# AC servo motor with holding brake

**Who needs it and why**
- A packaging group runs its own machines and pays for their repairs. It wants one motor for its vertical and belt-driven axes.
- Motors fail there through wet seals, torn cables and dead encoders. Each one now means a workshop overhaul.

**What it is**
- A three-phase AC servo motor with holding brake and absolute position encoder, 5,000 a year.

**Performance**
- 9.7 N m at standstill; 4.73 N m at 2,870 rpm (1.42 kW); 32 N m for one second when warm; 6,000 rpm at most.
- Holds 12 N m with the power off.
- Position: 20 bits a turn over 4,096 turns, kept without power.
- Bears 800 N radially at the middle of the shaft end, for 30,000 h at rated speed.

**Must fit**
- Machine: 116 mm square flange, pilot 95 j6 x 3, four M8 screws on a 130 mm circle.
- Coupling: shaft 24 k6 x 50 from the flange face, key 8 x 7 x 40, M8 centre thread.
- Drive: 400 to 480 V mains, 10 A continuous, 36 A for one second, 24 V for the brake.
- One M23 plug for power, brake and data; its outlet turns through at least 270 degrees.
- The plant's 4 mm² bonding conductor, clamped to the outside.

**Limits**
- At most 250 mm behind the flange face and 115 mm above the shaft axis.
- At most 12 kg, so that one fitter can lift it.

**Environment**
- IP65, hosed machines, 0 to 40 °C, storage to -20 °C. No fan and no cooling water.

**Repair**
- Shaft seal, connector and encoder can be changed without disturbing the bearings.
- Bearings are stock sizes.

**Cost**
- At most EUR 420 to make. Processes and suppliers are open.

**Design reasoning**

## What the brief asks of the structure

- Torque: 32 N m peak, through shaft, rotor, stator and flange.
- Radial load: 800 N acts 25 mm in front of the flange face. With bearings centred 19 and 176 mm behind it, the front one carries 800 x 201 / 157 = 1,024 N and the rear one 224 N.
- Heat: still air and the machine's flange are the only cooling.

## Decisions

**1. Permanent magnets, to stay under 250 mm.** The rotor is 58 mm across and 80 mm long. At 9.7 N m its surface carries 9.7 / (2π x 0.029² x 0.08) = 23 kPa, and 76 kPa at peak. An uncooled induction motor typically sustains about half that 23 kPa, so it would need some 80 mm more stack and pass 300 mm. The magnets are N42UH, because the peak current drives an estimated 710 kA/m against their edges. The grade bears 970 at 120 °C but only 770 at 140 °C.

**2. A row of sections held by four long screws.** Flange, stator housing, brake housing and rear shield follow each other, with a cover behind. One cast pot would save joints, but would bury the brake. Four M5 x 165 screws at about 6 kN each clamp the row. At a friction of 0.12 and a radius of 55 mm that holds about 160 N m against the peak of 32. Warming by 80 K adds some 3 kN to each, up to the 9.1 kN at which class 8.8 yields, so a lower tightening or class 10.9 must be settled before release. Both housings are 6063 extrusions, which need only a profile die each and arrive with the screw ways formed. Aluminium also keeps the mass down and leads heat to the flange.

**3. The brake goes behind the stator.** In front, it would be reached only by taking the flange and its bearing off. Behind, the rear shield comes off with its bearing, and the flange can stay bolted to the machine. A vertical axis would drop at that moment, and also when a new encoder is aligned with the brake open. Before the motor is released for such an axis, the machine therefore needs a prop that bears the load, and the axis must be uncoupled from the shaft before the alignment. The bought permanent-magnet brake is rated 15 N m. It is 80 mm across in a 99 mm bore, which leaves room at its sides for the winding's leads.

**4. The rear bearing locates the shaft.** If housing and shaft both warm by 80 K, aluminium outgrows steel by 157 x 80 x 0.000011 = 0.14 mm between the bearings. That is almost half of the brake's 0.3 mm gap. So the 6204 beside brake and encoder is fixed, and the front 6206 slides against a 150 N wave spring. An O-ring in its seat stops the outer ring from creeping.

**5. The shaft is stiff rather than highly stressed.** It is C45. In the relief at the 24 mm end's shoulder, 23.4 mm across, 20 N m of bending gives 16 MPa and 32 N m of torque 13 MPa, or 27 MPa combined. A notch factor of 3 makes that 81, against some 250 that C45 bears in reversed bending.

**6. The rotor costs no sheet.** Its 160 laminations are 51.4 mm across, 53 over their ribs, and are punched from the middle of the 59 mm stator bore, in the same strip and die. Two packs carry ten magnets each, offset by 3 degrees against cogging. At 6,000 rpm each 11.2 g magnet pulls outward with about 120 N. A 0.3 mm glass-fibre band over a 40 mm row then carries some 16 MPa. The running gap is 0.5 mm.

**7. Closed stator rings, wound by needle.** Separate teeth would fill better, but must be joined and kept round. A closed ring is round from the die. Its price is a 2.4 mm lane down each slot for the needle. Twelve coils of 72 turns give about 80 V per 1,000 rpm, with 8 A at standstill and 32.7 A at peak, inside the drive's limits.

**8. The stator is keyed as well as shrunk.** The stack is 0.1 mm larger than its housing. The housing is only 2.5 mm thick at the lugs' roots, so a heavier shrink is ruled out by cold storage. The grip is gone after 0.1 / (106 x 0.000011) = 86 K of warming. Epoxy therefore bonds the seat, and two 3 mm dowels take the torque: 32 / (2 x 0.0513) = 312 N each, 44 MPa in pins that shear above 200.

**9. Encoder, connector and shaft seal are reached without undoing the tie screws.** The encoder sits on a taper at the shaft's rear, and its plugs and the connector's lie in the same room. Four screws open it. The shaft seal goes in from the front.

**10. Leads have fixed ways.** A moulded duct carries the phase leads past the brake and a tube on the other side the temperature sensor's. Both end in sockets behind the rear shield's floor. From there the sensor's leads go to the encoder. Those of phases, brake, data and earth rise through the connector's swivel. It turns through 304 degrees, so they twist by 152 degrees to either stop.

**11. Bonding on top of the flange.** One M5 screw carries a clamp for the 4 mm² conductor, a second is a plain earth point. Both seats stay bare metal.

## Making

| Pieces | Process | What it asks of the shape |
|---|---|---|
| Flange, rear shield | A356, gravity die-cast, turned | draft, ribs, 1 mm stock on machined faces |
| Encoder cover | A380, die-cast | even wall, draft |
| Housings | 6063, extruded, sawn, bored | one section along the length |
| Laminations | M400-50A, stamped, bonded | rotor fits inside the stator bore |
| Slot liners and wedges | PPSU, extruded, cut | constant section |
| Tooth insulators, phase duct | PPS-GF40, moulded | draft, gate marks that resin covers |
| Shaft, balancing plates | turned; shaft also ground | reliefs at ground shoulders |
| Retainer, spring plate, earth clamp | stamped | flat blanks, simple bends |
| Sensor tube, earth block | sawn from PPSU tube and S235 bar | plain ends |
| Connection board | FR4, six layers, etched | only pads on its faces |

Bought: bearings, brake, encoder, connector, magnets, seals, plugs, sensor and screws.

## Assembly

1. Bond the stator stack, line the slots, set the tooth insulators, wind, push in the wedges, solder on the connection board.
2. Press in the dowels, shrink on the housing, pot the winding.
3. Press plates and packs on the shaft, glue and band the magnets, balance, press on the front bearing.
4. Slide the flange on, then lower the stator over the rotor. The front bearing (62 mm) and armature (78 mm) can't pass the 59 mm bore, so the brake hub is pressed on only now, against a shim that sets its gap.
5. Add the brake housing and the rear end with its bearing and brake field. Fit the circlip and tighten the tie screws crosswise.
6. Mount and align the encoder, fit connector and plugs, close the cover, press in the shaft seal.

## Check against the brief

- **9.7 N m standstill, 4.73 N m at 2,870 rpm:** to be tested. With warm magnets, 7.85 A would give an estimated 9.6 N m, 0.1 short. The drive must therefore go from the model's 7.85 A to 8 A at standstill, for 9.6 x 8 / 7.85 = 9.8 N m, which leaves a margin of barely 1%. The drive has 10 A to give, but the copper makes 4% more heat than at 7.85 A, so winding and torque are to be measured at 8 A in 40 °C air, and again at 2,870 rpm.
- **Vertical axes:** missed until the machine has its prop. While the brake is open or removed for repair, nothing in the motor bears the load. The prop has to be worked out from the axis's load, travel and free room, which the packaging group must give. The model doesn't have it.
- **32 N m peak, drive current:** to be tested. The connector is rated 30 A continuous and sees 32.7 A for a second. The magnets' temperature must be measured too, as at 140 °C they bear only 8% more than the estimated 710 kA/m.
- **6,000 rpm:** to be tested. The band's 16 MPa is far below the several hundred that glass banding bears, but the winding then makes 480 V, so on 400 V mains the drive must weaken the field.
- **Hold 12 N m:** not shown when hot. The brake runs on the drive's 24 V and is rated 15 N m, but its magnet weakens with heat, so its maker must state at least 12 at working temperature.
- **Position:** met, 20 bits and 4,096 turns, absolute and so kept without power.
- **800 N for 30,000 h:** met for bearing fatigue. With 19.5 kN rating, (19.5 / 1.024)³ million turns are 40,000 h at 2,870 rpm. Grease life is to be tested.
- **Flange, shaft end, M23, bonding:** met: 116 mm square, pilot 95 j6 x 3, four 9 mm holes on 130 mm; 24 k6 x 50, key 8 x 7 x 40, M8; one M23 plug; a clamp for 4 mm².
- **Outlet 270 degrees:** met, 304.
- **250 and 115 mm:** met, 221.6 and 100.
- **12 kg:** met, 10.5.
- **IP65, 0 to 40 °C, storage:** to be tested.
- **Seal, connector, encoder without touching bearings:** met. A new encoder must be aligned with current in the winding.
- **Stock bearings:** met, 6206 and 6204.
- **No fan, no water:** met.
- **EUR 420:** not shown until the bought parts are quoted and the made ones costed at 5,000 a year. Extruded housings, rotor sheets from the stator's scrap, and a bought brake and encoder serve it.

Trade-offs: reaching the brake means pulling the rear bearing, which is then renewed. The potted winding can't be rewound, so a burnt one costs a stator. The temperature sensor lies between two phases and sees the third late. That stays open: the drive needs a heat limit for each phase, or the winding a second sensor.

design.py (build123d, millimetres) builds the pieces and their assembly, and ends with product, the parts list, where each made piece names the folder of its shop programs. Its other words: bodies: what moves as one, the first standing still; joins: how the copies of a body hold; joints: a tree, each at 0 in the pose drawn; holds_by: the pair that keeps a setting, or hand, or load; stops: copies that meet at the end of a range; cables: drawn only; order: each copy with the way it comes from, and how far; show: about six seconds of the product at work; stands: false if it is held, hung or bolted down; mounted: what a wall, door or bench holds; part_of: the larger machine; in_place: wound, tied or threaded where it sits; carries: the load of its use; yearly: how many are made in a year; spec: the ratings, loads, sizes and flows of such a product; drives: what moves each axis; tools: tool points with their payload; tolerances: datums, sizes and fits that matter, by piece. Part 1 of 3:

FILE: design.py
"""Synchronous servo motor, 116 mm flange, with holding brake, absolute encoder and one M23 connector.

Round pieces lie about their own Z, which points to the shaft end; their Y is up.
"""
import functools
import math

from build123d import *


# ---------------------------------------------------------------- body, along the axis from the flange face
SQUARE = 116
HALF = SQUARE / 2
FLANGE_T, HOUSING_L, BRAKE_HOUSING_L, SHIELD_L, COVER_L = 14, 114, 37, 37, 19
X_HOUSING = -FLANGE_T
X_BRAKE_HOUSING = X_HOUSING - HOUSING_L
X_SHIELD = X_BRAKE_HOUSING - BRAKE_HOUSING_L
X_COVER = X_SHIELD - SHIELD_L
RATING_PLATE = (36, 0.2, 64)  # under the housing
AXIS_Z = HALF + RATING_PLATE[1]

# ---------------------------------------------------------------- body section: flats, leaning walls, tie-screw lugs
TOP_FLAT, SIDE_FLAT, WALL_LEAN, EDGE_R = 63, 50.6, 20, 1
LUG_ROOT_Y, LUG_TIP, LUG_FOOT, BAND_ROOT_Y = 40.6, (53, 37), (56.5, 26.5), 27.6
FLANK_HOLLOW = 1.2  # the lug's flank is hollow, so that an ISO 7089 washer passes to each mounting hole
TIE_AT, TIE_L, TIE_HOLE = (49, 32.2), 165, 5.6
TIE_WAY = 5.8  # extruded through both housings, ISO 273 coarse
DOWEL_AT, DOWEL_D, DOWEL_L, DOWEL_IN, DOWEL_SLIP = (20, -53.5), 3, 8, 5, 3.1  # clocks each joint
DOWEL_HOLE, DOWEL_SLIP_DEPTH = 6.5, 4
BORE, SPIGOT_D, SPIGOT_L = 106, 105.98, 7  # H7/g6 register at each joint
BRAKE_BORE, BRAKE_RAW_BORE = 99, 97  # as bored, as extruded
RING_ID, RING_CORD, RING_GROOVE, RING_LAND = 103, 2, 2.7, 1.5  # O-ring on each spigot
REGISTER_L, LEAD_IN, RING_LEAD_IN = 7.5, 0.5, (0.6, 1.2)  # an O-ring's lead-in: radial, axial
HOUSING_BORE, BORE_RIBS, BORE_RIB_R = 104, 12, 1.5
PIN_R, PIN_ANGLES, PIN_L, PIN_BOSS_R = 51.3, (15, 195), 28, 2.7  # two dowels key the stator to its housing
STOCK, COVER_STOCK, CAST_R = 1, 0.5, 1.5  # stock on machined faces of gravity and pressure die castings; inside radius

CORNER_R, PILOT_D, PILOT_H, MOUNT_PCD, MOUNT_D = 12, 95, 3, 130, 9
FLANGE_DRAFT, WEB_Z, RIB_T, RIBS = 1, -4.5, 3, 8  # web and ribs
SEAL = (30, 42, 6)  # DIN 3760 AS
SEAL_BOSS_Z = -1  # behind the shaft's shoulder, so that a hub of any width turns clear
SEAL_FLOOR, SPRING_FLOOR, FLANGE_LIP_D = -7.5, -9, 36
FRONT_BEARING, REAR_BEARING = (30, 62, 16), (20, 47, 14)  # 6206 and 6204
FRONT_SEAT_D, SPRING_ROOM = 62.02, 2  # the front bearing slides against its wave spring
WAVE_SPRING, WAVES = (52.6, 61, 0.8), 3
X_FRONT_BEARING = SPRING_FLOOR - SPRING_ROOM
X_COLLAR = X_FRONT_BEARING - FRONT_BEARING[2]
CREEP_RING, CREEP_GROOVE = (61.5, 1.5), 2  # an O-ring keeps the sliding outer ring from turning in its hot seat
X_CREEP_RING = X_COLLAR + FRONT_BEARING[2] / 2
EARTH_X, EARTH_Z, EARTH_SEAT, EARTH_TAP = 21, -7.5, 57, 9.4
CLAMP_L, CLAMP_W, CLAMP_H, CLAMP_T, CLAMP_R, CLAMP_HOLE = 13, 9.6, 7, 1, 0.6, 5.3
CLAMP_POCKET, WASHER_SEAT_D = (CLAMP_L + 1, CLAMP_W + 1, 1.5), 10.5
WASHER, LOCK_WASHER, LUG_WASHER = (5.3, 10, 1), (5.1, 8.8, 1), (4.1, 7, 0.8)
BLOCK_W, BLOCK_H = 10, CLAMP_H - CLAMP_T  # under the clamp
TIE_TAP = 10.4

# ---------------------------------------------------------------- rear shield and encoder cover
SHIELD_DRAFT, CORE_DRAFT, SHIELD_WALL, SHIELD_FLOOR, LUG_T = 1.3, 2, 3.2, 4, 5  # wall and floor
STEP_Z, STEP_R, ARCH_TOP, ARCH_R, LUG_BLEND = -31, 3, 52.5, 100, 1
REAR_LIP_D, BOSS_D, BOSS_FACE_D, BOSS_TAP, BRAKE_SEAT_D = 41, 56, 80, 9.5, 98
BOSS_Z, CAST_FLOOR = -18, -SHIELD_FLOOR - COVER_STOCK
BEARING_PROUD = 0.25  # the retainer is drawn down by this much, and still clamps a ring that is 0.12 under width (ISO 492)
BEARING_FLOOR = BOSS_Z + REAR_BEARING[2] - BEARING_PROUD
RETAINER_R, RETAINER_ANGLES, POST_X, LUG_AT = 29.5, (30, 150, 270), 35, (27, 29)
BRAKE_SCREW_R, BRAKE_SCREW_ANGLES = 35, (60, 120, 240, 300)
WINDOW_PLAY, SHIELD_RIB_Y = 0.7, 15  # round each socket that comes through the floor; four ribs
PAD_W, PAD_L, SWIVEL_Z, FOOT_PITCH = 30, 29.5, -14.5, 22.6
LEAD_HOLE, LEAD_HOLE_DEPTH, FOOT_TAP, LUG_SEAT_D = 23, 12, 6.8, 10  # the receptacle's plugs pass the lead hole
SLEEVE_T, SLEEVE_L = 0.8, 10  # silicone lines the lead hole
COVER_SCREW_AT, COVER_PLATE, COVER_SEAT, SPOT_FACE_D = (30, 41.5), 3.5, 3, 8
COVER_DOWELS, COVER_DOWEL_IN, COVER_DOWEL_DEPTH = [(14, -46), (-14, -46)], 5.9, 2.4
COVER_WALL, COVER_BOSS_D, DOWEL_BOSS_D = 3.6, 11, 7.5
COVER_CORD, COVER_GROOVE = 1.5, (2, 1.15)  # O-ring in the cover's face; its groove: wide, deep
GROOVE_INSET, GROOVE_BEND = 1.9, 4  # its middle from the edge; its radius at the corners and round the screws
DOME_R, DOME_KNEE, DOME_BASE_TOP, DOME_END, DOME_END_TOP, DOME_EDGE = 240, 4.3, 29.2, (44.5, 23.3), 24, 1.5
BADGE = (28, 7, 0.6)  # raised field on the crown

# ---------------------------------------------------------------- shaft: end 24 k6 x 50, DIN 6885 A 8 x 7 keys, DIN 332 M8
END_D, END_L, END_TAP = 24, 50, 19
END_FIT = 0.01  # to the middle of k6
KEY_W, KEY_H, KEYWAY_DEPTH, END_KEY_L, HUB_KEY_L = 8, 7, 4, 40, 20  # on the far side
KEYWAY_W = KEY_W - 0.03  # P9, the tight seat
COLLAR_D, ROTOR_BORE, HUB_BORE, NECK_D = 37, 30, 25, 24.8
BEARING_FIT, ROTOR_FIT, HUB_FIT = 0.01, 0.05, 0.03  # interference
TAB_W, TAB_H, GROOVE_W, GROOVE_DEPTH = 4.9, 1.6, 5, 2  # clocks the rotor packs
CLIP_T, CLIP_GROOVE_D, CLIP_GROOVE_W = 1.2, 19, 1.3  # DIN 471
TAPER_D, TAPER_L, TAPER, TAPER_NECK_D, TAPER_TAP = 11, 10, 1 / 10, 10.4, 11.5
RELIEF_W, RELIEF_DEPTH = 2, 0.3  # at each ground seat's shoulder
CENTRES = {8: 2.2, 4: 1}  # depth of the 60 degree centre at each thread

# ---------------------------------------------------------------- stator: 12 slots; rotor: 10 poles
SHEET_T, LAYERS, SLOTS, POLES = 0.5, 160, 12, 10
STACK_L = SHEET_T * LAYERS
X_STACK = -38
X_STACK_END, X_PIN = X_STACK - STACK_L, X_HOUSING - REGISTER_L - PIN_L
# The 2.5 wall at the lugs' roots bears a shrink fit of 0.1 in frost, and no more. That is used up in a housing at 100 degrees,
# so the seat is bonded as well, which keeps the stack centred and cooled, and the two dowels take the torque.
STATOR_D, STATOR_BORE = BORE + 0.1, 59
TOOTH_W, TIP_U, YOKE_U, SLOT_MOUTH, SLOT_R, SLOT_BOTTOM_R = 9, 31, 47, 3, 0.8, 8
BACK_GROOVE = DOWEL_D + 0.05  # behind each tooth: it indexes the stack in the winding machine, and later takes a dowel or resin
LINER_T, LINER_PROUD = 0.5, 1.5
WEDGE_FOOT, WEDGE_NECK, WEDGE_END, WEDGE_T, WEDGE_PLAY = (30.4, 31.6), 33, 47.7, 1, 0.1  # radii; the stem's thickness
CAP_BRIDGE, CAP_R, CAP_H, CAP_INNER, CAP_OUTER = 3, 1.5, 10.3, (1.4, 11.6), (1.2, 12)  # walls: thick, wide
CAP_GATE, CAP_GATE_AT = 2, (YOKE_U + CAP_OUTER[0], 3.5)  # off the middle, so that its mark clears the bosses of the housing's dowels
GATE_T, GATE_MARK = 1, 0.6  # a moulding's gate: thick; room for its mark, which stands up to 0.5 proud
# A needle 2 wide lays the wire, 0.82 over its enamel, from a lane down each slot; the turns fill 62% of the coil's section.
# Each phase is two pairs of coils in parallel, which gives 1.15 ohm between phases and 80 V at 1000 rpm.
WIRE_D, TURNS, NEEDLE_LANE, COIL_PLAY = 0.75, 72, 2.4, 0.7
WINDING, FIRST_TOOTH = "LRLRRLRLRLLR", -45  # the hand of each coil, tooth by tooth round the connection board from that angle
LEAD_U, LEAD_W, LEAD_PROUD = 34.2, 4.6, 1
BOARD_D, BOARD_BORE, BOARD_T, LEAD_DRILL, PHASE_DRILL = 96, 62, 1.6, 1, 1.8
X_BOARD, POTTING_OVER, POTTING_NECK = X_STACK_END - CAP_H, 1.6, 97.6  # resin covers the board and its solder joints
SOCKET_R, PHASE_PITCH, SIGNAL_PITCH = 44.3, 7, 2
DUCT_L, DUCT_WALL, DUCT_DRAFT, DUCT_GATE, SENSOR_TUBE = 40, 1.3, 0.5, 4, (4, 6)  # from the board past the brake into the rear shield
SENSOR_D, SENSOR_REACH, SENSOR_HOLE = 2.5, 6, 2.6
CORE_D, CORE_HOLE_R, CORE_HOLE_D, MAGNET_RIB, SKEW = 51.4, 20.3, 6, (1.4, 0.8), 3
MAGNET_T, MAGNET_EDGE, MAGNET_SPAN, GLUE = 3, 1.5, 32, 0.03
BAND_D, PLATE_D, PLATE_T = 58, 50, 4
PLATE_BORE = ROTOR_BORE - 0.02  # brass grows more than the shaft, and must still grip in a hot rotor
X_ROTOR_SEAT = X_STACK + PLATE_T

# ---------------------------------------------------------------- brake, rear bearing and encoder
X_HUB, HUB_L, HUB_D, HUB_FLANGE = -127, 26, 37, (64, 5.5, 3.2)  # flange: across, set back, thick
SHIM = (25.1, 35, 0.5)  # DIN 988, picked in steps of 0.1 to set the brake's gap
X_HUB_SHOULDER = X_HUB + SHIM[2]
ARMATURE, FLAT_SPRING_T, BRAKE_GAP, FIELD_D = (78, 42, 3.5), 0.5, 0.3, 80
X_ARMATURE = X_HUB - HUB_FLANGE[1] - HUB_FLANGE[2] - FLAT_SPRING_T
FIELD_L = X_ARMATURE - ARMATURE[2] - BRAKE_GAP - X_SHIELD
X_REAR_BEARING, X_BOSS = X_SHIELD + BEARING_FLOOR, X_SHIELD + BOSS_Z
X_BEARING_BACK = X_REAR_BEARING - REAR_BEARING[2]
X_JOURNAL_END, X_TAPER = X_BOSS - 3.5, X_BOSS - 5.5
X_SHAFT_END = X_TAPER - TAPER_L
RETAINER_T, RETAINER_D, RETAINER_EAR = 2, 54, 5.5
TETHER_T, TETHER_R, TETHER_STEP, TETHER_LEG_X, TETHER_END_X = 0.3, 1.2, 7, 29, 40  # the encoder's spring plate
TETHER_W, TETHER_D, TETHER_BORE, TETHER_SLOT, TETHER_HOLE = 12, 37, 19, (3.2, 6.4), 2.7
X_ENCODER = X_BOSS - TETHER_STEP - TETHER_T
ENCODER_D, ENCODER_BODY_L, ENCODER_L, ENCODER_SCREW_R, ENCODER_SEAT = 37, 15, 23, 13.5, -12.2
ENCODER_SOCKET_AT, ENCODER_SENSOR_AT = (13, 4.2, -17.2), (13, -3.4, -17.2)
FIELD_BACK, FIELD_POLES, FIELD_MAGNET_T, BRAKE_SOCKET_Y = 9, (50, 73), 1.5, 35
FIELD_MAGNET_BORE, POLE_LEDGE = 64, (53, 3)  # the outer pole's ledge: bore, thick
POLE_L = FIELD_L - FIELD_BACK - FIELD_MAGNET_T
LUG_ANGLE, LUG_L, LUG_SHEET, LUG_BARREL = 170, 11, 0.8, 3.4
# Plugs: wide, deep, corner radius, height of the socket
PHASE_PLUG, BRAKE_PLUG, SENSOR_PLUG, ENCODER_PLUG = (21, 7, 3.4, 12), (9, 4.8, 1, 12), (6, 4.4, 1, 6), (8, 4.4, 1, 6)
PLUG_HEAD, PLUG_WALL, SOCKET_TAIL = 4, 0.8, 3

# ---------------------------------------------------------------- connector: M23 x 1, about its swivel, X along the motor
X_SWIVEL = X_SHIELD + SWIVEL_Z
FOOT_W, FOOT_H, FOOT_SEAT, NECK_OD, NECK_H, SWIVEL_BORE, SWIVEL_WAY = 28, 7.2, 6, 22.4, 10.6, 19, 14
FOOT_BORE, FOOT_RING = 16, (24, 1)
NOSE_Z, NOSE_ROOT, NOSE_END, NOSE_D, THREAD_D = 27, -24.8, -40.8, 21.3, 23
LID_Z, LID_SCREW_AT, LID_SCREW_SEAT, LID_NOTCH = 39, (4.3, 9.8), 37.4, (6.6, 10, 2.6)
EAR_Z, EAR_WALL, LID_TAP = 36, 1, 7  # the lid reaches down round and under each screw's head
LID_BORE, LID_BORE_X, LID_SPIGOT_L, LID_RING = 15, -4.5, 3.8, (12.5, 1.5)  # the lid's spigot and its O-ring
ROOM, ROOM_X, ROOM_Z = (24, 14.4, 2), -3, (14, 34.5)  # for the leads
INSERT_D, INSERT_X, INSERT_L, BARREL_L, CHAMBER_L = 18, -22, 9, 4, 5
CODING_KEY = (2, 8.5)  # under the insert: wide, from the axis
PANEL_DEPTH, FLUTE_AT, FLUTE_R = 0.7, (8.6, 12.2), 2.2
PANEL = [(-6.5, 9), (-6.5, 33.5, 9), (8.5, 33.5, 8), (14, 37), (14, 9)]
STOP_ANGLE, STOP_R, STOP_D, CHIN_W, CHIN_Z = 244, 13.3, 3.4, 9, 8.7
SWIVEL_RANGE = [-268, 36]
SWIVEL_RING_Z, SNAP_RING_Z = 7.5, 3
# Head, row by row: x, half width, bottom, top, lower and upper corner radius. Turned 45 degrees, its cheeks clear two foot screws.
HEAD_ROWS = [(13.3, 6, 14, 39.4, 2.5, 2), (12.3, 8.2, 12, 40.2, 2.8, 2), (10, 10.6, 11, 40.5, 3, 2), (6.5, 12.3, 10.9, 40.6, 3, 2),
             (2, 12.9, 10.9, 40.6, 3, 2), (-3, 13, 10.9, 40.6, 3, 2), (-8, 13, 10.9, 40.6, 3.5, 2.2), (-13, 13, 10.9, 40.6, 5, 3),
             (-17.5, 12.9, 10.9, 40.6, 7.5, 4.5), (-21, 12.8, 11.6, 40.5, 10.5, 7), (-23.4, 12.6, 13.2, 40.3, 12, 9.5), (NOSE_ROOT, 12.3, 14.6, 39.9, 12, 11.5)]
LID_ROWS = [(11, 5, 1.8), (7, 7, 2.6), (0, 9, 3), (-10, 9.5, 2.8), (-20, 7, 1.7)]  # crown: x, half width, height
# Each phase pin has 3 of air or more to the next pin and to the shell (IEC 60664, 630 V)
POWER_PINS = {"U": (-4.8, 2.8), "V": (0, 5.6), "W": (4.8, 2.8), "PE": (0, 0)}
SIGNAL_PINS = {"brake+": (5.6, -2.6), "brake-": (-5.6, -2.6)}
DATA_AT, DATA_SCREEN, DATA_PITCH = (0, -5.2), (4.7, 5.2), 2.1  # the data pair has a screen of its own
POWER_PIN_D, SIGNAL_PIN_D, DATA_PIN_D, PIN_OUT = 2, 1, 0.6, 7
LAY, LAY_R, TWIST_L = ["V", "W", "brake+", "data", "brake-", "U"], 5, 22  # in the swivel six leads lie round the earth lead
POWER_LEAD, BRAKE_LEAD, DATA_CABLE, SENSOR_LEAD = 2.2, 1.5, 3, 1  # over their fluoropolymer insulation

# ---------------------------------------------------------------- ISO metric screws: pitch, head across, head high, key
METRIC = {2: (0.4, 3.8, 2, 1.5), 2.5: (0.45, 4.5, 2.5, 2), 3: (0.5, 5.5, 3, 2.5), 4: (0.7, 7, 4, 3), 5: (0.8, 8.5, 5, 4), 8: (1.25, 13, 8, 6)}
CLEAR = {2.5: 2.7, 3: 3.4, 4: 4.5}
DRILL_POINT = 140


# ================================================================ helpers
def tan(degrees):
    return math.tan(math.radians(degrees))


def polar(r, degrees):
    return (r * math.cos(math.radians(degrees)), r * math.sin(math.radians(degrees)))


def mirrored(point):
    return (point[0], -point[1])


def turned_by(point, degrees):
    c, s = polar(1, degrees)
    return (point[0] * c - point[1] * s, point[0] * s + point[1] * c)


def four(x, y):
    return [(x, y), (-x, y), (-x, -y), (x, -y)]


def all_round(quarter):
    """The closed outline that a first quadrant gives by symmetry."""
    half = quarter + [(-x, y, *r) for x, y, *r in reversed(quarter)]
    return half + [(-x, -y, *r) for x, y, *r in half]


def outline(points, plane=Plane.XY):
    """A polygon; a point's third number rounds that corner."""
    with BuildSketch(plane) as sketch:
        Polygon(*[p[:2] for p in points], align=None)
        for x, y, radius in (p for p in points if len(p) == 3):
            fillet(sketch.vertices().sort_by_distance((x, y, 0))[0], radius)
    return sketch.sketch


def section(points):
    """The half section (r, z) of a round shape."""
    return outline(points, Plane.XZ)


def ring(inner, outer, z0, z1):
    return section([(inner / 2, z0), (outer / 2, z0), (outer / 2, z1), (inner / 2, z1)])


def rounded_box(w, h, radius, at=(0, 0)):
    return outline([(at[0] + x, at[1] + y, radius) for x, y in four(w / 2, h / 2)])


def drafted(sketch, z0, z1, angle):
    """The outline at z0, narrowing toward z1 by the draft."""
    near = sketch.face().outer_wire()
    far = near.offset_2d(-abs(z1 - z0) * tan(angle), kind=Kind.INTERSECTION)
    return Solid.make_loft([near.moved(Pos(0, 0, z0)), far.moved(Pos(0, 0, z1))], ruled=True)


def is_corner(vertex, edges):
    at = Vector(vertex)
    first, second = [edge % end for edge in edges for end in (0, 1) if (edge @ end - at).length < 0.001]
    return first.cross(second).length > 0.01


def boss(d, floor, tip):
    """A cast boss, d across at its tip, with draft and a fillet at the floor above it."""
    root = d / 2 + (floor - tip) * tan(CORE_DRAFT)
    return Solid.revolve(section([(0, floor + 1), (root + 2, floor + 1), (root + 2, floor), (root, floor, CAST_R), (d / 2, tip), (0, tip)]).face(), 360, Axis.Z)


def countersink(d):
    return Solid.make_cone(d / 2, d / 2 + LEAD_IN, LEAD_IN, Plane.XY.offset(-LEAD_IN))


def drilled(d, depth):
    """A blind hole from z = 0 down, with the drill's point."""
    return Solid.revolve(section([(0, 0), (d / 2, 0), (d / 2, -depth), (0, -depth - d / 2 / tan(DRILL_POINT / 2))]).face(), 360, Axis.Z)


def tap_drill(size, thread):
    """Diameter and depth of the hole under a thread of that length."""
    pitch = METRIC[size][0]
    return round(size - pitch, 1 if size > 3 else 2), round(thread + 1.6 * pitch, 1)


def tapped(size, thread):
    return drilled(*tap_drill(size, thread)).fuse(Solid.make_cylinder(size / 2, thread, Plane.XY.offset(-thread)))


def from_rear(points, z):
    """Places for holes that enter a face which looks to the rear."""
    return [Location((x, y, z), (180, 0, 0)) for x, y in points]


def from_top(points, y):
    """Places (x, z) for holes that enter a face which looks up."""
    return [Location((x, y, z), (-90, 0, 0)) for x, z in points]


def wall_x(y):
    return TOP_FLAT / 2 + (HALF - y) * tan(WALL_LEAN)


LUG_ROOT = (wall_x(LUG_ROOT_Y), LUG_ROOT_Y)
LUGGED_SECTION = all_round([(HALF, SIDE_FLAT / 2), LUG_FOOT, LUG_TIP, LUG_ROOT, (TOP_FLAT / 2, HALF)])
PLAIN_SECTION = all_round([(HALF, SIDE_FLAT / 2), (wall_x(BAND_ROOT_Y), BAND_ROOT_Y), (TOP_FLAT / 2, HALF)])


def flank_hollow():
    """What the hollow takes from the straight flank of one lug."""
    with BuildSketch() as hollow:
        with BuildLine():
            SagittaArc(LUG_TIP, LUG_ROOT, FLANK_HOLLOW)
            Line(LUG_TIP, LUG_ROOT)
        make_face()
    return hollow.sketch


def spigot(z, way):
    """Turned contour (r, z) of a spigot with its O-ring groove, from its root at z to its tip."""
    r, floor = SPIGOT_D / 2, RING_ID / 2
    steps = [(r, 0), (r, RING_LAND), (floor, RING_LAND), (floor, RING_LAND + RING_GROOVE), (r, RING_LAND + RING_GROOVE),
             (r, SPIGOT_L - LEAD_IN), (r - LEAD_IN, SPIGOT_L)]
    return [(a, z + way * b) for a, b in steps]


def seat(d, mouth, floor, lead_in=(LEAD_IN, LEAD_IN)):
    """Bored contour (r, z) of a seat, from its lead-in to its floor."""
    way = math.copysign(1, floor - mouth)
    return [(d / 2 + lead_in[0], mouth), (d / 2, mouth + way * lead_in[1]), (d / 2, floor)]


def groove(r, floor, z, width):
    return [(r, z - width / 2), (floor, z - width / 2), (floor, z + width / 2), (r, z + width / 2)]


def register(mouth, floor):
    """The seat that takes a spigot with its O-ring."""
    return seat(BORE, mouth, floor, RING_LEAD_IN)


# ================================================================ flange
MOUNT_HOLES = [polar(MOUNT_PCD / 2, 45 + 90 * k) for k in range(4)]
EARTH_HOLES = [(EARTH_X, EARTH_Z), (-EARTH_X, EARTH_Z)]
CREEP_GROOVE_D = CREEP_RING[0] + 2 * CREEP_RING[1]


@functools.cache
def flange_casting():
    front, back, boss_end, spigot_end = STOCK, -FLANGE_T - STOCK, X_COLLAR - STOCK, -FLANGE_T - SPIGOT_L - STOCK
    hub = [(16.8, SEAL_FLOOR + STOCK), (19.7, SEAL_FLOOR + STOCK, CAST_R), (20, SEAL_BOSS_Z + STOCK), (25.2, SEAL_BOSS_Z + STOCK), (25.7, WEB_Z, CAST_R), (35, WEB_Z, 3),
           (43.3, 0, CAST_R), (43.6, PILOT_H + STOCK), (48.5, PILOT_H + STOCK), (48.7, front, CAST_R), (56.5, front), (56.5, back), (54.3, back, CAST_R),
           (54, spigot_end), (49.1, spigot_end), (48.3, -5, CAST_R), (44.5, -5, 3), (35.9, -9, CAST_R), (35.1, boss_end),
           (30, boss_end), (29.3, SPRING_FLOOR - STOCK, CAST_R), (17, SPRING_FLOOR - STOCK)]
    with BuildPart() as casting:
        add(drafted(rounded_box(SQUARE, SQUARE, CORNER_R), back, front, FLANGE_DRAFT))
        revolve(ring(0, 102, back, front), Axis.Z, mode=Mode.SUBTRACT)
        revolve(section(hub), Axis.Z)
        # Ribs from the bearing boss to the spigot
        with PolarLocations(0, RIBS, 180 / RIBS):
            add(drafted(rounded_box(16, RIB_T + 0.6, 1, (42.5, 0)), WEB_Z - 0.2, -17, CORE_DRAFT))
    return casting.part


@functools.cache
def make_flange():
    far = SQUARE
    front_cut = [(0, SEAL_FLOOR), *reversed(seat(SEAL[1], SEAL_BOSS_Z, SEAL_FLOOR)), (30, SEAL_BOSS_Z), (30, PILOT_H), (PILOT_D / 2 - LEAD_IN, PILOT_H),
                 (PILOT_D / 2, PILOT_H - LEAD_IN), (PILOT_D / 2, 0), (far, 0), (far, 9), (0, 9)]
    rear_cut = [(0, 0), (FLANGE_LIP_D / 2, 0), (FLANGE_LIP_D / 2, SPRING_FLOOR), *reversed(seat(FRONT_SEAT_D, X_COLLAR, SPRING_FLOOR)),
                (40, X_COLLAR), (40, X_HOUSING - SPIGOT_L), *reversed(spigot(X_HOUSING, -1)), (far, X_HOUSING), (far, -40), (0, -40)]
    with BuildPart() as flange:
        add(flange_casting())
        revolve(section(front_cut), Axis.Z, mode=Mode.SUBTRACT)
        revolve(section(rear_cut), Axis.Z, mode=Mode.SUBTRACT)
        revolve(ring(0, CREEP_GROOVE_D, X_CREEP_RING - CREEP_GROOVE / 2, X_CREEP_RING + CREEP_GROOVE / 2), Axis.Z, mode=Mode.SUBTRACT)
        with Locations(*from_rear(MOUNT_HOLES, X_HOUSING)):
            add(drilled(MOUNT_D, FLANGE_T), mode=Mode.SUBTRACT)
            add(countersink(MOUNT_D), mode=Mode.SUBTRACT)
        with Locations(*MOUNT_HOLES):
            add(countersink(MOUNT_D), mode=Mode.SUBTRACT)
        with Locations(*from_rear(four(*TIE_AT), X_HOUSING)):
            add(tapped(5, TIE_TAP), mode=Mode.SUBTRACT)
        with Locations(*from_rear([DOWEL_AT], X_HOUSING)):
            add(drilled(DOWEL_D, DOWEL_HOLE), mode=Mode.SUBTRACT)
        # Bare seats for the two earthing points; the pocket keeps the clamp from turning
        far_seat, near_seat = from_top(EARTH_HOLES, EARTH_SEAT)
        with BuildSketch(far_seat):
            RectangleRounded(*CLAMP_POCKET)
        with BuildSketch(near_seat):
            Circle(WASHER_SEAT_D / 2)
        extrude(amount=2, mode=Mode.SUBTRACT)
        with Locations(*from_top(EARTH_HOLES, EARTH_SEAT)):
            add(tapped(5, EARTH_TAP), mode=Mode.SUBTRACT)
    return flange.part


@functools.cache
def make_earth_clamp():
    """Straddles its block, and presses an equipotential conductor of 4 mm2 onto it."""
    a, b = CLAMP_L / 2, CLAMP_L / 2 - CLAMP_T
    inner = CLAMP_H - CLAMP_T
    with BuildPart() as clamp:
        extrude(section([(a, 0), (a, CLAMP_H, CLAMP_R + CLAMP_T), (-a, CLAMP_H, CLAMP_R + CLAMP_T), (-a, 0), (-b, 0),
                         (-b, inner, CLAMP_R), (b, inner, CLAMP_R), (b, 0)]), CLAMP_W / 2, both=True)
        Cylinder(CLAMP_HOLE / 2, 3 * CLAMP_H, mode=Mode.SUBTRACT)
    return clamp.part


@functools.cache
def make_earth_block():
    with BuildPart() as block:
        with BuildSketch():
            Rectangle(BLOCK_W, CLAMP_W)
            Circle(CLAMP_HOLE / 2, mode=Mode.SUBTRACT)
        extrude(amount=BLOCK_H)
    return block.part


# ================================================================ extruded housings
STATOR_PINS = [polar(PIN_R, a) for a in PIN_ANGLES]


def ribbed_bore():
    """The stator housing's bore as extruded, with its ribs and the bosses of the two dowels."""
    with BuildSketch() as bore:
        Circle(HOUSING_BORE / 2)
        with PolarLocations(HOUSING_BORE / 2, BORE_RIBS):
            Circle(BORE_RIB_R, mode=Mode.SUBTRACT)
        with Locations(*STATOR_PINS):
            Circle(PIN_BOSS_R, mode=Mode.SUBTRACT)
        fillet([v for v in bore.vertices() if is_corner(v, bore.edges())], EDGE_R)
    return bore.sketch


def extrusion(ribbed):
    with BuildSketch() as hollows:
        add(flank_hollow())
        mirror(about=Plane.XZ)
        mirror(about=Plane.YZ)
    with BuildSketch() as profile:
        Polygon(*LUGGED_SECTION, align=None)
        add(hollows.sketch, mode=Mode.SUBTRACT)
        fillet(profile.vertices(), EDGE_R)
        if ribbed:
            add(ribbed_bore(), mode=Mode.SUBTRACT)
        else:
            Circle(BRAKE_RAW_BORE / 2, mode=Mode.SUBTRACT)
        with Locations(*four(*TIE_AT)):
            Circle(TIE_WAY / 2, mode=Mode.SUBTRACT)
    return profile.sketch


STATOR_SHOULDER = X_STACK - X_HOUSING


@functools.cache
def make_stator_housing():
    """In front of the stack the bore's ribs stay: they key the potted winding, and two bosses between them hold the stack's dowels."""
    with BuildPart() as housing:
        extrude(extrusion(ribbed=True), HOUSING_L, dir=(0, 0, -1))
        revolve(section([(0, 0), *register(0, -REGISTER_L), (0, -REGISTER_L)]), Axis.Z, mode=Mode.SUBTRACT)
        revolve(section([(0, -HOUSING_L), *register(-HOUSING_L, STATOR_SHOULDER), (0, STATOR_SHOULDER)]), Axis.Z, mode=Mode.SUBTRACT)
        with Locations(DOWEL_AT, *from_rear([DOWEL_AT], -HOUSING_L)):
            add(drilled(DOWEL_SLIP, DOWEL_SLIP_DEPTH), mode=Mode.SUBTRACT)
        with Locations(*STATOR_PINS):
            add(drilled(DOWEL_D, -STATOR_SHOULDER), mode=Mode.SUBTRACT)
    return housing.part


@functools.cache
def make_brake_housing():
    rear = -BRAKE_HOUSING_L
    with BuildPart() as housing:
        extrude(extrusion(ribbed=False), BRAKE_HOUSING_L, dir=(0, 0, -1))
        revolve(section([(BRAKE_RAW_BORE / 2, 0), *spigot(0, 1), (BRAKE_RAW_BORE / 2, SPIGOT_L)]), Axis.Z)
        revolve(section([(0, SPIGOT_L), *seat(BRAKE_BORE, SPIGOT_L, rear), (0, rear)]), Axis.Z, mode=Mode.SUBTRACT)
        revolve(section([(0, rear), *register(rear, rear + REGISTER_L), (0, rear + REGISTER_L)]), Axis.Z, mode=Mode.SUBTRACT)
        with Locations(DOWEL_AT):
            add(drilled(DOWEL_D, DOWEL_HOLE), mode=Mode.SUBTRACT)
        with Locations(*from_rear([DOWEL_AT], rear)):
            add(drilled(DOWEL_SLIP, DOWEL_SLIP_DEPTH), mode=Mode.SUBTRACT)
    return housing.part


# ================================================================ rear shield
RETAINER_HOLES = [polar(RETAINER_R, a) for a in RETAINER_ANGLES]
POST_HOLES = [(POST_X, 0), (-POST_X, 0)]
BRAKE_HOLES = [polar(BRAKE_SCREW_R, a) for a in BRAKE_SCREW_ANGLES]
FOOT_HOLES = [(x, SWIVEL_Z + z) for x, z in four(FOOT_PITCH / 2, FOOT_PITCH / 2)]


def rear_outline(inset):
    """The shield's outline at its rear face, less inset all round."""
    with BuildSketch() as rear:
        Polygon(*PLAIN_SECTION, align=None)
        offset(amount=-inset - (SHIELD_L + STOCK) * tan(SHIELD_DRAFT), kind=Kind.INTERSECTION)
        for side in (1, -1):
            with Locations((0, side * (ARCH_TOP - ARCH_R))):
                Circle(ARCH_R - inset, mode=Mode.INTERSECT)
    return rear.sketch


def room_outline():
    """The shield's opening to the rear, round the bosses of the cover's screws and dowels."""
    with BuildSketch() as room:
        add(rear_outline(SHIELD_WALL))
        for points, d in ((four(*COVER_SCREW_AT), COVER_BOSS_D), (COVER_DOWELS, DOWEL_BOSS_D)):
            with Locations(*points):
                Circle(d / 2, mode=Mode.SUBTRACT)
        fillet([v for v in room.vertices() if is_corner(v, room.edges())], 3)
    return room.sketch


@functools.cache
def shield_room():
    """What the core forms: the room for bearing boss, encoder and leads."""
    with BuildPart() as room:
        add(drafted(room_outline(), -SHIELD_L - STOCK, CAST_FLOOR, CORE_DRAFT))
        fillet(room.faces().sort_by(Axis.Z)[-1].edges(), CAST_R)
    return room.part


# Where the sockets come through the floor: phases on the near side, sensor on the far side, brake on top
PHASE_WAY, SENSOR_WAY, BRAKE_WAY = Pos(-SOCKET_R, 0) * Rot(0, 0, 90), Pos(SOCKET_R, 0) * Rot(0, 0, 90), Pos(0, BRAKE_SOCKET_Y)


def window(wide, deep, corner):
    """A cored way for a socket of these sizes, widening toward the rear."""
    grow = WINDOW_PLAY + (STOCK + 2 - CAST_FLOOR) * tan(CORE_DRAFT)
    return drafted(rounded_box(wide + 2 * grow, deep + 2 * grow, corner + grow), CAST_FLOOR - 2, STOCK, CORE_DRAFT)


@functools.cache
def shield_casting():
    front, rear, floor, top = STOCK, -SHIELD_L - STOCK, CAST_FLOOR, BOSS_Z - STOCK
    step = section([(ARCH_R + 0.2, STEP_Z, STEP_R), (2 * ARCH_R, STEP_Z), (2 * ARCH_R, rear), (ARCH_R, rear)])
    with BuildPart() as skin:
        add(drafted(outline(PLAIN_SECTION), front, rear, SHIELD_DRAFT))
        for side in (1, -1):
            add(Solid.revolve(step.face(), 360, Axis.Z).moved(Pos(0, side * (ARCH_TOP - ARCH_R))), mode=Mode.SUBTRACT)
        step_roots = skin.faces().filter_by(GeomType.TORUS).edges().filter_by(GeomType.CIRCLE)
        fillet([e for e in skin.edges() if rear + 0.01 < e.center().Z < front - 0.01 and e not in step_roots], EDGE_R)
    with BuildSketch() as ear:
        with BuildLine():
            flank = SagittaArc(LUG_TIP, LUG_ROOT, FLANK_HOLLOW)
            Polyline(LUG_ROOT, flank @ 1 + (flank % 1) * 3, (40, 24.3), (57.2, 24.3), LUG_TIP)
        make_face()
        fillet(ear.vertices().sort_by_distance((*LUG_TIP, 0))[0], EDGE_R)
    with BuildPart() as lug:
        add(drafted(ear.sketch, front, -LUG_T, SHIELD_DRAFT))
        fillet(lug.faces().sort_by(Axis.Z)[0].edges(), 0.7)
        mirror(about=Plane.XZ)
        mirror(about=Plane.YZ)
    with BuildPart() as casting:
        add([skin.part, lug.part])
        fillet([e for e in casting.edges(Select.NEW) if e.center().Z < front - 0.01], LUG_BLEND)
        add(shield_room(), mode=Mode.SUBTRACT)
        # Spigot and bearing boss
        revolve(section([(49.3, front), (54.2, front), (54, SPIGOT_L + STOCK), (49.7, SPIGOT_L + STOCK)]), Axis.Z)
        add(boss(BOSS_D, floor, top))
        # Bosses for the retainer, the encoder's spring plate and the earth lug
        with Locations(*RETAINER_HOLES, *POST_HOLES, LUG_AT):
            add(boss(8.5, floor, top))
        lip = BEARING_FLOOR - STOCK
        revolve(section([(0, front), (19.2, front), (19.5, lip), (22, lip, CAST_R), (22.5, top), (0, top)]), Axis.Z, mode=Mode.SUBTRACT)
        # Ribs from the bearing boss to the posts and to the side walls, and the sockets' windows
        for x, y in POST_HOLES:
            add(drafted(rounded_box(9, RIB_T + 0.6, 1, (math.copysign(POST_X - 4.5, x), y)), floor + 1, top + 4, CORE_DRAFT))
        with Locations(*four(39, SHIELD_RIB_Y)):
            add(drafted(rounded_box(33, RIB_T + 0.6, 1), floor + 1, top + 4, CORE_DRAFT))
        for place, sizes in ((PHASE_WAY, PHASE_PLUG[:3]), (SENSOR_WAY, (SENSOR_TUBE[1], SENSOR_TUBE[1], 1)), (BRAKE_WAY, BRAKE_PLUG[:3])):
            add(window(*sizes).moved(place), mode=Mode.SUBTRACT)
        # Seat of the connector
        add(drafted(rounded_box(PAD_W + 1.4, 6, 1.5, (0, HALF - 1.3)), front, -PAD_L, SHIELD_DRAFT))
    return casting.part


@functools.cache
def make_rear_shield():
    far, rear = SQUARE, -SHIELD_L
    front_cut = [(0, BEARING_FLOOR), (REAR_LIP_D / 2, BEARING_FLOOR), *reversed(seat(REAR_LIP_D, 0, -1)), (BRAKE_SEAT_D / 2, 0),
                 (BRAKE_SEAT_D / 2, SPIGOT_L), *reversed(spigot(0, 1)), (far, 0), (far, 10), (0, 10)]
    rear_cut = [(0, BEARING_FLOOR), *reversed(seat(REAR_BEARING[1], BOSS_Z, BEARING_FLOOR)), (BOSS_FACE_D / 2, BOSS_Z),
                (BOSS_FACE_D / 2, rear), (far, rear), (far, -50), (0, -50)]
    with BuildPart() as shield:
        add(shield_casting())
        revolve(section(front_cut), Axis.Z, mode=Mode.SUBTRACT)
        revolve(section(rear_cut), Axis.Z, mode=Mode.SUBTRACT)
        with Locations(*four(*TIE_AT)):
            add(drilled(TIE_HOLE, LUG_T), mode=Mode.SUBTRACT)
        with Locations(*BRAKE_HOLES):
            add(drilled(CLEAR[4], SHIELD_FLOOR), mode=Mode.SUBTRACT)
        with Locations(*from_rear(BRAKE_HOLES, -SHIELD_FLOOR)):
            Cylinder(SPOT_FACE_D / 2, 3, align=(Align.CENTER, Align.CENTER, Align.MIN), mode=Mode.SUBTRACT)
        with Locations(DOWEL_AT, *from_rear(COVER_DOWELS, rear)):
            add(drilled(DOWEL_D, DOWEL_HOLE), mode=Mode.SUBTRACT)
        with Locations(*from_rear([LUG_AT], BOSS_Z)):
            Cylinder(LUG_SEAT_D / 2, 2, align=(Align.CENTER, Align.CENTER, Align.MIN), mode=Mode.SUBTRACT)
        with Locations(*from_rear([*RETAINER_HOLES, LUG_AT], BOSS_Z)):
            add(tapped(4, BOSS_TAP), mode=Mode.SUBTRACT)
        with Locations(*from_rear(POST_HOLES, BOSS_Z)):
            add(tapped(3, BOSS_TAP), mode=Mode.SUBTRACT)
        with Locations(*from_rear(four(*COVER_SCREW_AT), rear)):
            add(tapped(4, BOSS_TAP), mode=Mode.SUBTRACT)
        with Locations(*from_top([(0, SWIVEL_Z)], HALF)):
            Box(SQUARE, SQUARE, 3, align=(Align.CENTER, Align.CENTER, Align.MIN), mode=Mode.SUBTRACT)
            add(drilled(LEAD_HOLE, LEAD_HOLE_DEPTH), mode=Mode.SUBTRACT)
        with Locations(*from_top(FOOT_HOLES, HALF)):
            add(tapped(3, FOOT_TAP), mode=Mode.SUBTRACT)
    return shield.part


# ================================================================ encoder cover
def band(half_w, half_h, top, radius, z):
    """A section of the cover's dome: straight sides, arched top and bottom."""
    with BuildSketch(Plane.XY.offset(z)) as sketch:
        with BuildLine():
            for side in (1, -1):
                ThreePointArc((half_w, side * half_h), (0, side * top), (-half_w, side * half_h))
                Line((side * half_w, -half_h), (side * half_w, half_h))
        make_face()
        fillet(sketch.vertices(), radius)
    return sketch.sketch


@functools.cache
def dome(wall):
    """The band across the cover, or with a wall the room inside it."""
    inset, lean = (SHIELD_L + STOCK) * tan(SHIELD_DRAFT) + wall, (DOME_KNEE + COVER_STOCK) * tan(CORE_DRAFT + wall / 2)
    base = (HALF - inset - 0.3 * wall, SIDE_FLAT / 2 + 0.1 - inset, DOME_BASE_TOP - wall)
    end = (DOME_END[0] - 1.3 * wall, DOME_END[1] - wall, DOME_END_TOP - wall)
    with BuildPart() as body:
        knee, radius = [size - lean for size in base], EDGE_R + wall / 2
        loft([band(*base, radius, COVER_STOCK), band(*knee, radius, -DOME_KNEE), band(*end, 4, -COVER_L - 1)], ruled=True)
        add(Solid.make_sphere(DOME_R - wall, Plane((0, 0, DOME_R - COVER_L), x_dir=(0, 0, 1), z_dir=(0, 1, 0))), mode=Mode.INTERSECT)
        fillet(body.faces().filter_by(GeomType.SPHERE).edges(), DOME_EDGE)
    return body.part


@functools.cache
def cover_casting():
    inset = (SHIELD_L + STOCK) * tan(SHIELD_DRAFT) / math.cos(math.radians(WALL_LEAN))
    with BuildSketch() as plate:
        Polygon(*all_round([(wall_x(20) - inset, 20), (TOP_FLAT / 2 - inset, HALF)]), align=None)
        for side in (1, -1):
            with Locations((0, side * (ARCH_TOP - ARCH_R))):
                Circle(ARCH_R, mode=Mode.INTERSECT)
        fillet([v for v in plate.vertices() if abs(v.X) > 1], EDGE_R + 0.4)
    with BuildPart() as casting:
        add(drafted(plate.sketch, COVER_STOCK, -COVER_PLATE, CORE_DRAFT))
        fillet(casting.faces().sort_by(Axis.Z)[0].edges(), 0.8)
        add(dome(0))
        add(drafted(rounded_box(BADGE[0], BADGE[1] + 0.3, 1), -COVER_L + 1, -COVER_L - BADGE[2], 5))
        add(dome(COVER_WALL), mode=Mode.SUBTRACT)
    return casting.part


@functools.cache
def cover_seal_line():
    """The middle of the O-ring's groove: along the shield's wall, and inboard of the four screws."""
    with BuildSketch() as line:
        add(rear_outline(GROOVE_INSET + GROOVE_BEND))
        with Locations(*four(*COVER_SCREW_AT)):
            Circle(2 * GROOVE_BEND, mode=Mode.SUBTRACT)
        offset(amount=GROOVE_BEND)
        fillet([v for v in line.vertices() if is_corner(v, line.edges())], 3)
    return line.face().outer_wire()


@functools.cache
def make_encoder_cover():
    wide, deep = COVER_GROOVE
    with BuildPart() as cover:
        add(cover_casting())
        split(bisect_by=Plane.XY, keep=Keep.BOTTOM)
        track = Face(cover_seal_line().offset_2d(wide / 2), [cover_seal_line().offset_2d(-wide / 2)])
        extrude(track, deep, dir=(0, 0, -1), mode=Mode.SUBTRACT)
        with Locations(*four(*COVER_SCREW_AT)):
            add(drilled(CLEAR[4], COVER_PLATE), mode=Mode.SUBTRACT)
        with Locations(*from_rear(four(*COVER_SCREW_AT), -COVER_SEAT)):
            Cylinder(SPOT_FACE_D / 2, 1, align=(Align.CENTER, Align.CENTER, Align.MIN), mode=Mode.SUBTRACT)
        with Locations(*COVER_DOWELS):
            Cylinder(DOWEL_SLIP / 2, COVER_DOWEL_DEPTH, align=(Align.CENTER, Align.CENTER, Align.MAX), mode=Mode.SUBTRACT)
    return cover.part


@functools.cache
def make_cover_seal():
    """A round O-ring, as it lies in its groove."""
    line = cover_seal_line()
    with BuildPart() as seal:
        with BuildSketch(Plane(origin=line @ 0, z_dir=line % 0)):
            Circle(COVER_CORD / 2)
        sweep(path=line)
    return seal.part


# ================================================================ connector, bought
@functools.cache
def head_body():
    with BuildPart() as body:
        loft([outline([(w, z0, r0), (w, z1, r1), (-w, z1, r1), (-w, z0, r0)], Plane.YZ.offset(x)) for x, w, z0, z1, r0, r1 in HEAD_ROWS])
    return body.part


LID_SCREWS = [(LID_SCREW_AT[0], side * LID_SCREW_AT[1]) for side in (1, -1)]
LID_RING_Z = LID_Z - LID_SPIGOT_L / 2 + 0.2
DATA_PINS = [(DATA_AT[0] + side * DATA_PITCH / 2, DATA_AT[1]) for side in (1, -1)]
NOSE_AXIS = Plane(origin=(0, 0, NOSE_Z), x_dir=(0, 1, 0), z_dir=(1, 0, 0))


def lid_notches(grow, floor, top):
    """The open pocket round each lid screw, larger by grow all round."""
    wide, long, corner = LID_NOTCH
    notches = [rounded_box(wide + 2 * grow, long + 2 * grow, corner + grow, (x, y + math.copysign(2, y))) for x, y in LID_SCREWS]
    return [Solid.extrude(notch.face().moved(Pos(0, 0, floor)), (0, 0, top - floor)) for notch in notches]


def cheek_panel():
    """The skin that the sunk panel takes from both cheeks and the back."""
    edge = [(min(x, HEAD_ROWS[0][0] - PANEL_DEPTH / 2), w - PANEL_DEPTH) for x, w, *_ in HEAD_ROWS[:7]]
    with BuildSketch() as plan:
        with BuildLine():
            Spline(*edge)
            Spline(*map(mirrored, edge))
            for end in (edge[0], edge[-1]):
                Line(end, mirrored(end))
        make_face()
    with BuildPart() as skin:
        extrude(outline(PANEL, Plane.XZ), FOOT_W, both=True)
        extrude(plan.sketch, LID_Z, dir=(0, 0, 1), mode=Mode.SUBTRACT)
    return skin.part


@functools.cache
def make_connector_foot():
    with BuildPart() as foot:
        extrude(rounded_box(FOOT_W + 0.4, FOOT_W + 0.4, 3), 1.3)
        extrude(rounded_box(FOOT_W - 0.2, FOOT_W - 0.2, 3), FOOT_H)
        fillet(foot.faces().sort_by(Axis.Z)[-1].edges(), 0.7)
        with Locations(*[(x, y, FOOT_SEAT) for x, y in four(FOOT_PITCH / 2 + 2, FOOT_PITCH / 2 + 2)]):
            add(Solid.extrude(rounded_box(10, 10, 3).face(), (0, 0, 3)), mode=Mode.SUBTRACT)
        revolve(ring(0, NECK_OD - 0.6, FOOT_SEAT, NECK_H), Axis.Z)
        with BuildSketch(Plane.XY.offset(FOOT_H - 1)):
            with Locations(polar(STOP_R, STOP_ANGLE)):
                Circle(STOP_D / 2)
        extrude(amount=NECK_H - FOOT_H + 0.9)
        # Swivel bore with the snap ring's groove, and the groove of the face seal
        r = SWIVEL_BORE / 2
        revolve(section([(0, 0), (FOOT_BORE / 2, 0), (FOOT_BORE / 2, 1.5), (r, 1.5), *groove(r, r + 0.8, SNAP_RING_Z, 0.9),
                         (r, NECK_H - LEAD_IN), (r + LEAD_IN, NECK_H), (0, NECK_H)]), Axis.Z, mode=Mode.SUBTRACT)
        revolve(ring(FOOT_RING[0] - 0.2, FOOT_RING[0] + 2.6, 0, 0.75), Axis.Z, mode=Mode.SUBTRACT)
        with Locations(*[(x, y, FOOT_SEAT) for x, y in four(FOOT_PITCH / 2, FOOT_PITCH / 2)]):
            add(drilled(3.2, FOOT_SEAT), mode=Mode.SUBTRACT)
    return foot.part

@functools.cache
def make_connector_head():
    r = SWIVEL_BORE / 2 - 0.03
    with BuildPart() as head:
        add(head_body())
        split(bisect_by=Plane.XY.offset(LID_Z), keep=Keep.BOTTOM)
        # Sunk panel and flute on each cheek
        add(cheek_panel(), mode=Mode.SUBTRACT)
        with Locations(*[(*xy, 21.5) for xy in (FLUTE_AT, mirrored(FLUTE_AT))]):
            Cylinder(FLUTE_R, 23, mode=Mode.SUBTRACT)
        # Chin: it meets the foot's lug at both ends of the swivel
        extrude(outline([(-11.5, 13), (-11.5, CHIN_Z + 1.5), (-14, CHIN_Z, 2), (-22.2, CHIN_Z, 5), (-24, 17)], Plane.XZ), CHIN_W / 2, both=True)
        # Swivel neck, with grooves for snap ring and seal
        revolve(section([(0, 1.7), (r - LEAD_IN, 1.7), (r, 2.1), *groove(r, SWIVEL_BORE / 2 - 0.4, SNAP_RING_Z, 0.9), *groove(r, 8.25, SWIVEL_RING_Z, 2),
                         (r, NECK_H + 0.05), (10.9, NECK_H + 0.05), (10.9, 13), (0, 13)]), Axis.Z)
        # Wiring room, open only to the swivel, the nose and the lid's bore
        revolve(section([(0, ROOM_Z[0]), *seat(SWIVEL_WAY, ROOM_Z[0], 0, (1, 2)), (0, 0)]), Axis.Z, mode=Mode.SUBTRACT)
        with BuildSketch(Plane.XY.offset(ROOM_Z[0])):
            add(rounded_box(*ROOM, (ROOM_X, 0)))
        extrude(amount=ROOM_Z[1] - ROOM_Z[0], mode=Mode.SUBTRACT)
        with BuildSketch(NOSE_AXIS.offset(-14)):
            Circle(10)
        extrude(amount=-14, mode=Mode.SUBTRACT)
        with Locations((LID_BORE_X, 0)):
            add(Solid.revolve(section([(0, LID_Z), *seat(LID_BORE, LID_Z, NOSE_Z, (0.3, 0.5)), (0, NOSE_Z)]).face(), 360, Axis.Z), mode=Mode.SUBTRACT)
        add(lid_notches(EAR_WALL + 0.05, EAR_Z, LID_Z), mode=Mode.SUBTRACT)
        with Locations(*[(x, y, EAR_Z) for x, y in LID_SCREWS]):
            add(tapped(2.5, LID_TAP), mode=Mode.SUBTRACT)
    return head.part


@functools.cache
def make_connector_lid():
    """Its screws clamp it by two ears; its spigot seals the wiring room."""
    r, tip = LID_BORE / 2 - 0.03, LID_Z - LID_SPIGOT_L
    plug = section([(0, tip), (r - 0.3, tip), (r, tip + 0.3), *groove(r, LID_RING[0] / 2, LID_RING_Z, 2), (r, LID_Z), (0, LID_Z)])
    with BuildPart() as lid:
        add(Solid.make_box(100, 100, 5, Plane((-50, -50, LID_Z))).fuse(*lid_notches(EAR_WALL, EAR_Z, LID_Z)))
        add(head_body(), mode=Mode.INTERSECT)
        for x, half_w, height in LID_ROWS:
            with BuildSketch(Plane.YZ.offset(x)):
                with BuildLine():
                    ThreePointArc((half_w, LID_Z + 1), (0, LID_Z + height), (-half_w, LID_Z + 1))
                    Line((half_w, LID_Z + 1), (-half_w, LID_Z + 1))
                make_face()
        loft()
        with Locations((LID_BORE_X, 0)):
            add(Solid.revolve(plug.face(), 360, Axis.Z))
        add(lid_notches(0, LID_SCREW_SEAT, LID_Z + 5), mode=Mode.SUBTRACT)
        with Locations(*[(x, y, LID_SCREW_SEAT) for x, y in LID_SCREWS]):
            add(drilled(CLEAR[2.5], LID_SCREW_SEAT - EAR_Z), mode=Mode.SUBTRACT)
    return lid.part


@functools.cache
def make_connector_nose():
    """M23 x 1 with the two flats of a quick-lock plug; about its own Z."""
    r, crest, first = NOSE_D / 2, THREAD_D / 2, NOSE_END + 5.4
    ridges = [p for k in range(6) for p in [(r, first + k), (crest, first + k + 0.4), (crest, first + k + 0.55)]]
    with BuildPart() as nose:
        revolve(section([(9.6, NOSE_END), (r - 0.3, NOSE_END), (r, NOSE_END + 0.3), *ridges, (r + 0.2, first + 6), (r + 0.2, NOSE_ROOT - 2.8),
                         (10.25, NOSE_ROOT - 2.8), (10.25, NOSE_ROOT - 1.1), (11.6, NOSE_ROOT - 1.1), (11.6, NOSE_ROOT), (10, NOSE_ROOT),
                         (10, INSERT_X + 2), (9, INSERT_X + 2), (9, INSERT_X - INSERT_L), (9.6, INSERT_X - INSERT_L)]), Axis.Z)
        with Locations((r + 1.02, 0, first + 3), (-r - 1.02, 0, first + 3)):
            Box(2, 12, 5.9, mode=Mode.SUBTRACT)
        # The coding key clocks the insert, and turns the plug before the pins meet
        with BuildSketch(Plane.XY.offset(NOSE_END + LEAD_IN)):
            with Locations((0, -CODING_KEY[1])):
                Rectangle(CODING_KEY[0], 1.3, align=(Align.CENTER, Align.MAX))
        extrude(amount=INSERT_X - NOSE_END - LEAD_IN)
    return nose.part


def contact_chambers(pins, d):
    """The holes for pins of that size, each with a chamber that is deeper than its crimp barrel."""
    r = d / 2
    hole = section([(0, -INSERT_L), (r, -INSERT_L), (r, 0), (r + 0.52, 0), (r + 0.52, CHAMBER_L), (0, CHAMBER_L)])
    return [Solid.revolve(hole.face(), 360, Axis.Z).moved(Pos(*xy)) for xy in pins]


@functools.cache
def make_connector_insert():
    with BuildPart() as insert:
        with BuildSketch(Plane.XY.offset(CHAMBER_L)):
            Circle(INSERT_D / 2)
            with Locations(DATA_AT):
                Circle(DATA_SCREEN[1] / 2, mode=Mode.SUBTRACT)
            with Locations((0, -CODING_KEY[1])):
                Rectangle(CODING_KEY[0], 2, align=(Align.CENTER, Align.MAX), mode=Mode.SUBTRACT)
        extrude(amount=-CHAMBER_L - INSERT_L)
        add(contact_chambers(POWER_PINS.values(), POWER_PIN_D) + contact_chambers(SIGNAL_PINS.values(), SIGNAL_PIN_D), mode=Mode.SUBTRACT)
    return insert.part


@functools.cache
def make_data_insulator():
    with BuildPart() as insulator:
        with BuildSketch(Plane.XY.offset(BARREL_L)):
            with Locations(DATA_AT):
                Circle(DATA_SCREEN[0] / 2)
        extrude(amount=-BARREL_L - INSERT_L)
        add(contact_chambers(DATA_PINS, DATA_PIN_D), mode=Mode.SUBTRACT)
    return insulator.part


@functools.cache
def make_contact(d):
    """A crimp pin; its barrel lies on the floor of its chamber."""
    tip = -INSERT_L - PIN_OUT
    with BuildPart() as contact:
        revolve(section([(0, tip), (d / 4, tip), (d / 2, tip + d / 2), (d / 2, 0), (d / 2 + 0.5, 0), (d / 2 + 0.5, BARREL_L), (0, BARREL_L)]), Axis.Z)
    return contact.part


@functools.cache
def make_snap_ring():
    with BuildPart() as snap:
        with BuildSketch(Plane.XZ):
            with Locations((SWIVEL_BORE / 2, 0)):
                Circle(0.4)
        revolve(axis=Axis.Z, revolution_arc=320)
    return snap.part


# ================================================================ shaft and rotor
# Ground seats: diameter, shoulder, free end, lead-in (radial, axial)
END_SEAT = (END_D + END_FIT, 0, END_L, (1, 1))
FRONT_SEAT = (FRONT_BEARING[0] + BEARING_FIT, X_COLLAR, 0, (0.7, 2))
ROTOR_SEAT = (ROTOR_BORE + ROTOR_FIT, X_ROTOR_SEAT, X_HUB_SHOULDER, (0.5, 1.5))
HUB_SEAT = (HUB_BORE + HUB_FIT, X_HUB_SHOULDER, X_HUB - HUB_L, ((HUB_BORE + HUB_FIT - NECK_D) / 2, 1))
REAR_SEAT = (REAR_BEARING[0] + BEARING_FIT, X_REAR_BEARING, X_JOURNAL_END, (0.4, 1))
END_KEY_Z, HUB_KEY_Z = END_L / 2 + 1, X_HUB - HUB_L / 2 - 1


def journal(d, shoulder, end, lead_in):
    """Contour (r, z) of a seat from its shoulder: relief groove, seat, lead-in."""
    way, r = math.copysign(1, end - shoulder), d / 2
    relief = round(r - RELIEF_DEPTH, 1)
    return [(relief, shoulder), (relief, shoulder + way * RELIEF_W), (r, shoulder + way * RELIEF_W), (r, end - way * lead_in[1]), (r - lead_in[0], end)]


def centre_depth(size):
    return tap_drill(size, 0)[0] / 2 / tan(30) + CENTRES[size]


def centre_hole(size):
    depth = centre_depth(size)
    return Solid.make_cone(0, depth * tan(30), depth, Plane.XY.offset(-depth))


@functools.cache
def make_shaft():
    collar = COLLAR_D / 2
    *rear, rear_end, rear_chamfer = journal(*REAR_SEAT)
    clip = reversed(groove(REAR_SEAT[0] / 2, CLIP_GROOVE_D / 2, X_BEARING_BACK - CLIP_GROOVE_W / 2, CLIP_GROOVE_W))
    contour = [(0, END_L), *reversed(journal(*END_SEAT)), *reversed(journal(*FRONT_SEAT)),
               (collar, X_COLLAR), (collar, X_ROTOR_SEAT), *journal(*ROTOR_SEAT), *journal(*HUB_SEAT),
               (NECK_D / 2, X_REAR_BEARING), *rear, *clip, rear_end, rear_chamfer,
               (TAPER_NECK_D / 2, X_JOURNAL_END), (TAPER_NECK_D / 2, X_TAPER),
               (TAPER_D / 2, X_TAPER), ((TAPER_D - TAPER * TAPER_L) / 2, X_SHAFT_END), (0, X_SHAFT_END)]
    with BuildPart() as shaft:
        revolve(section(contour), Axis.Z)
        for floor, z, length in [(END_D / 2 - KEYWAY_DEPTH, END_KEY_Z, END_KEY_L), (HUB_BORE / 2 - KEYWAY_DEPTH, HUB_KEY_Z, HUB_KEY_L)]:
            with BuildSketch(Plane.YZ.offset(floor)):
                with Locations((0, z)):
                    SlotOverall(length, KEYWAY_W, rotation=90)
            extrude(amount=KEY_H, mode=Mode.SUBTRACT)
        with BuildSketch(Plane.YZ.offset(ROTOR_BORE / 2 - GROOVE_DEPTH)):
            with Locations((0, (X_STACK + X_HUB) / 2)):
                SlotCenterToCenter(X_STACK - X_HUB, GROOVE_W, rotation=90)
        extrude(amount=GROOVE_DEPTH + 1, mode=Mode.SUBTRACT)
        with Locations((0, 0, END_L)):
            add([tapped(8, END_TAP), centre_hole(8)], mode=Mode.SUBTRACT)
        with Locations(*from_rear([(0, 0)], X_SHAFT_END)):
            add([tapped(4, TAPER_TAP), centre_hole(4)], mode=Mode.SUBTRACT)
    return shaft.part


POLE_ANGLES = [SKEW / 2 + k * 360 / POLES for k in range(POLES)]
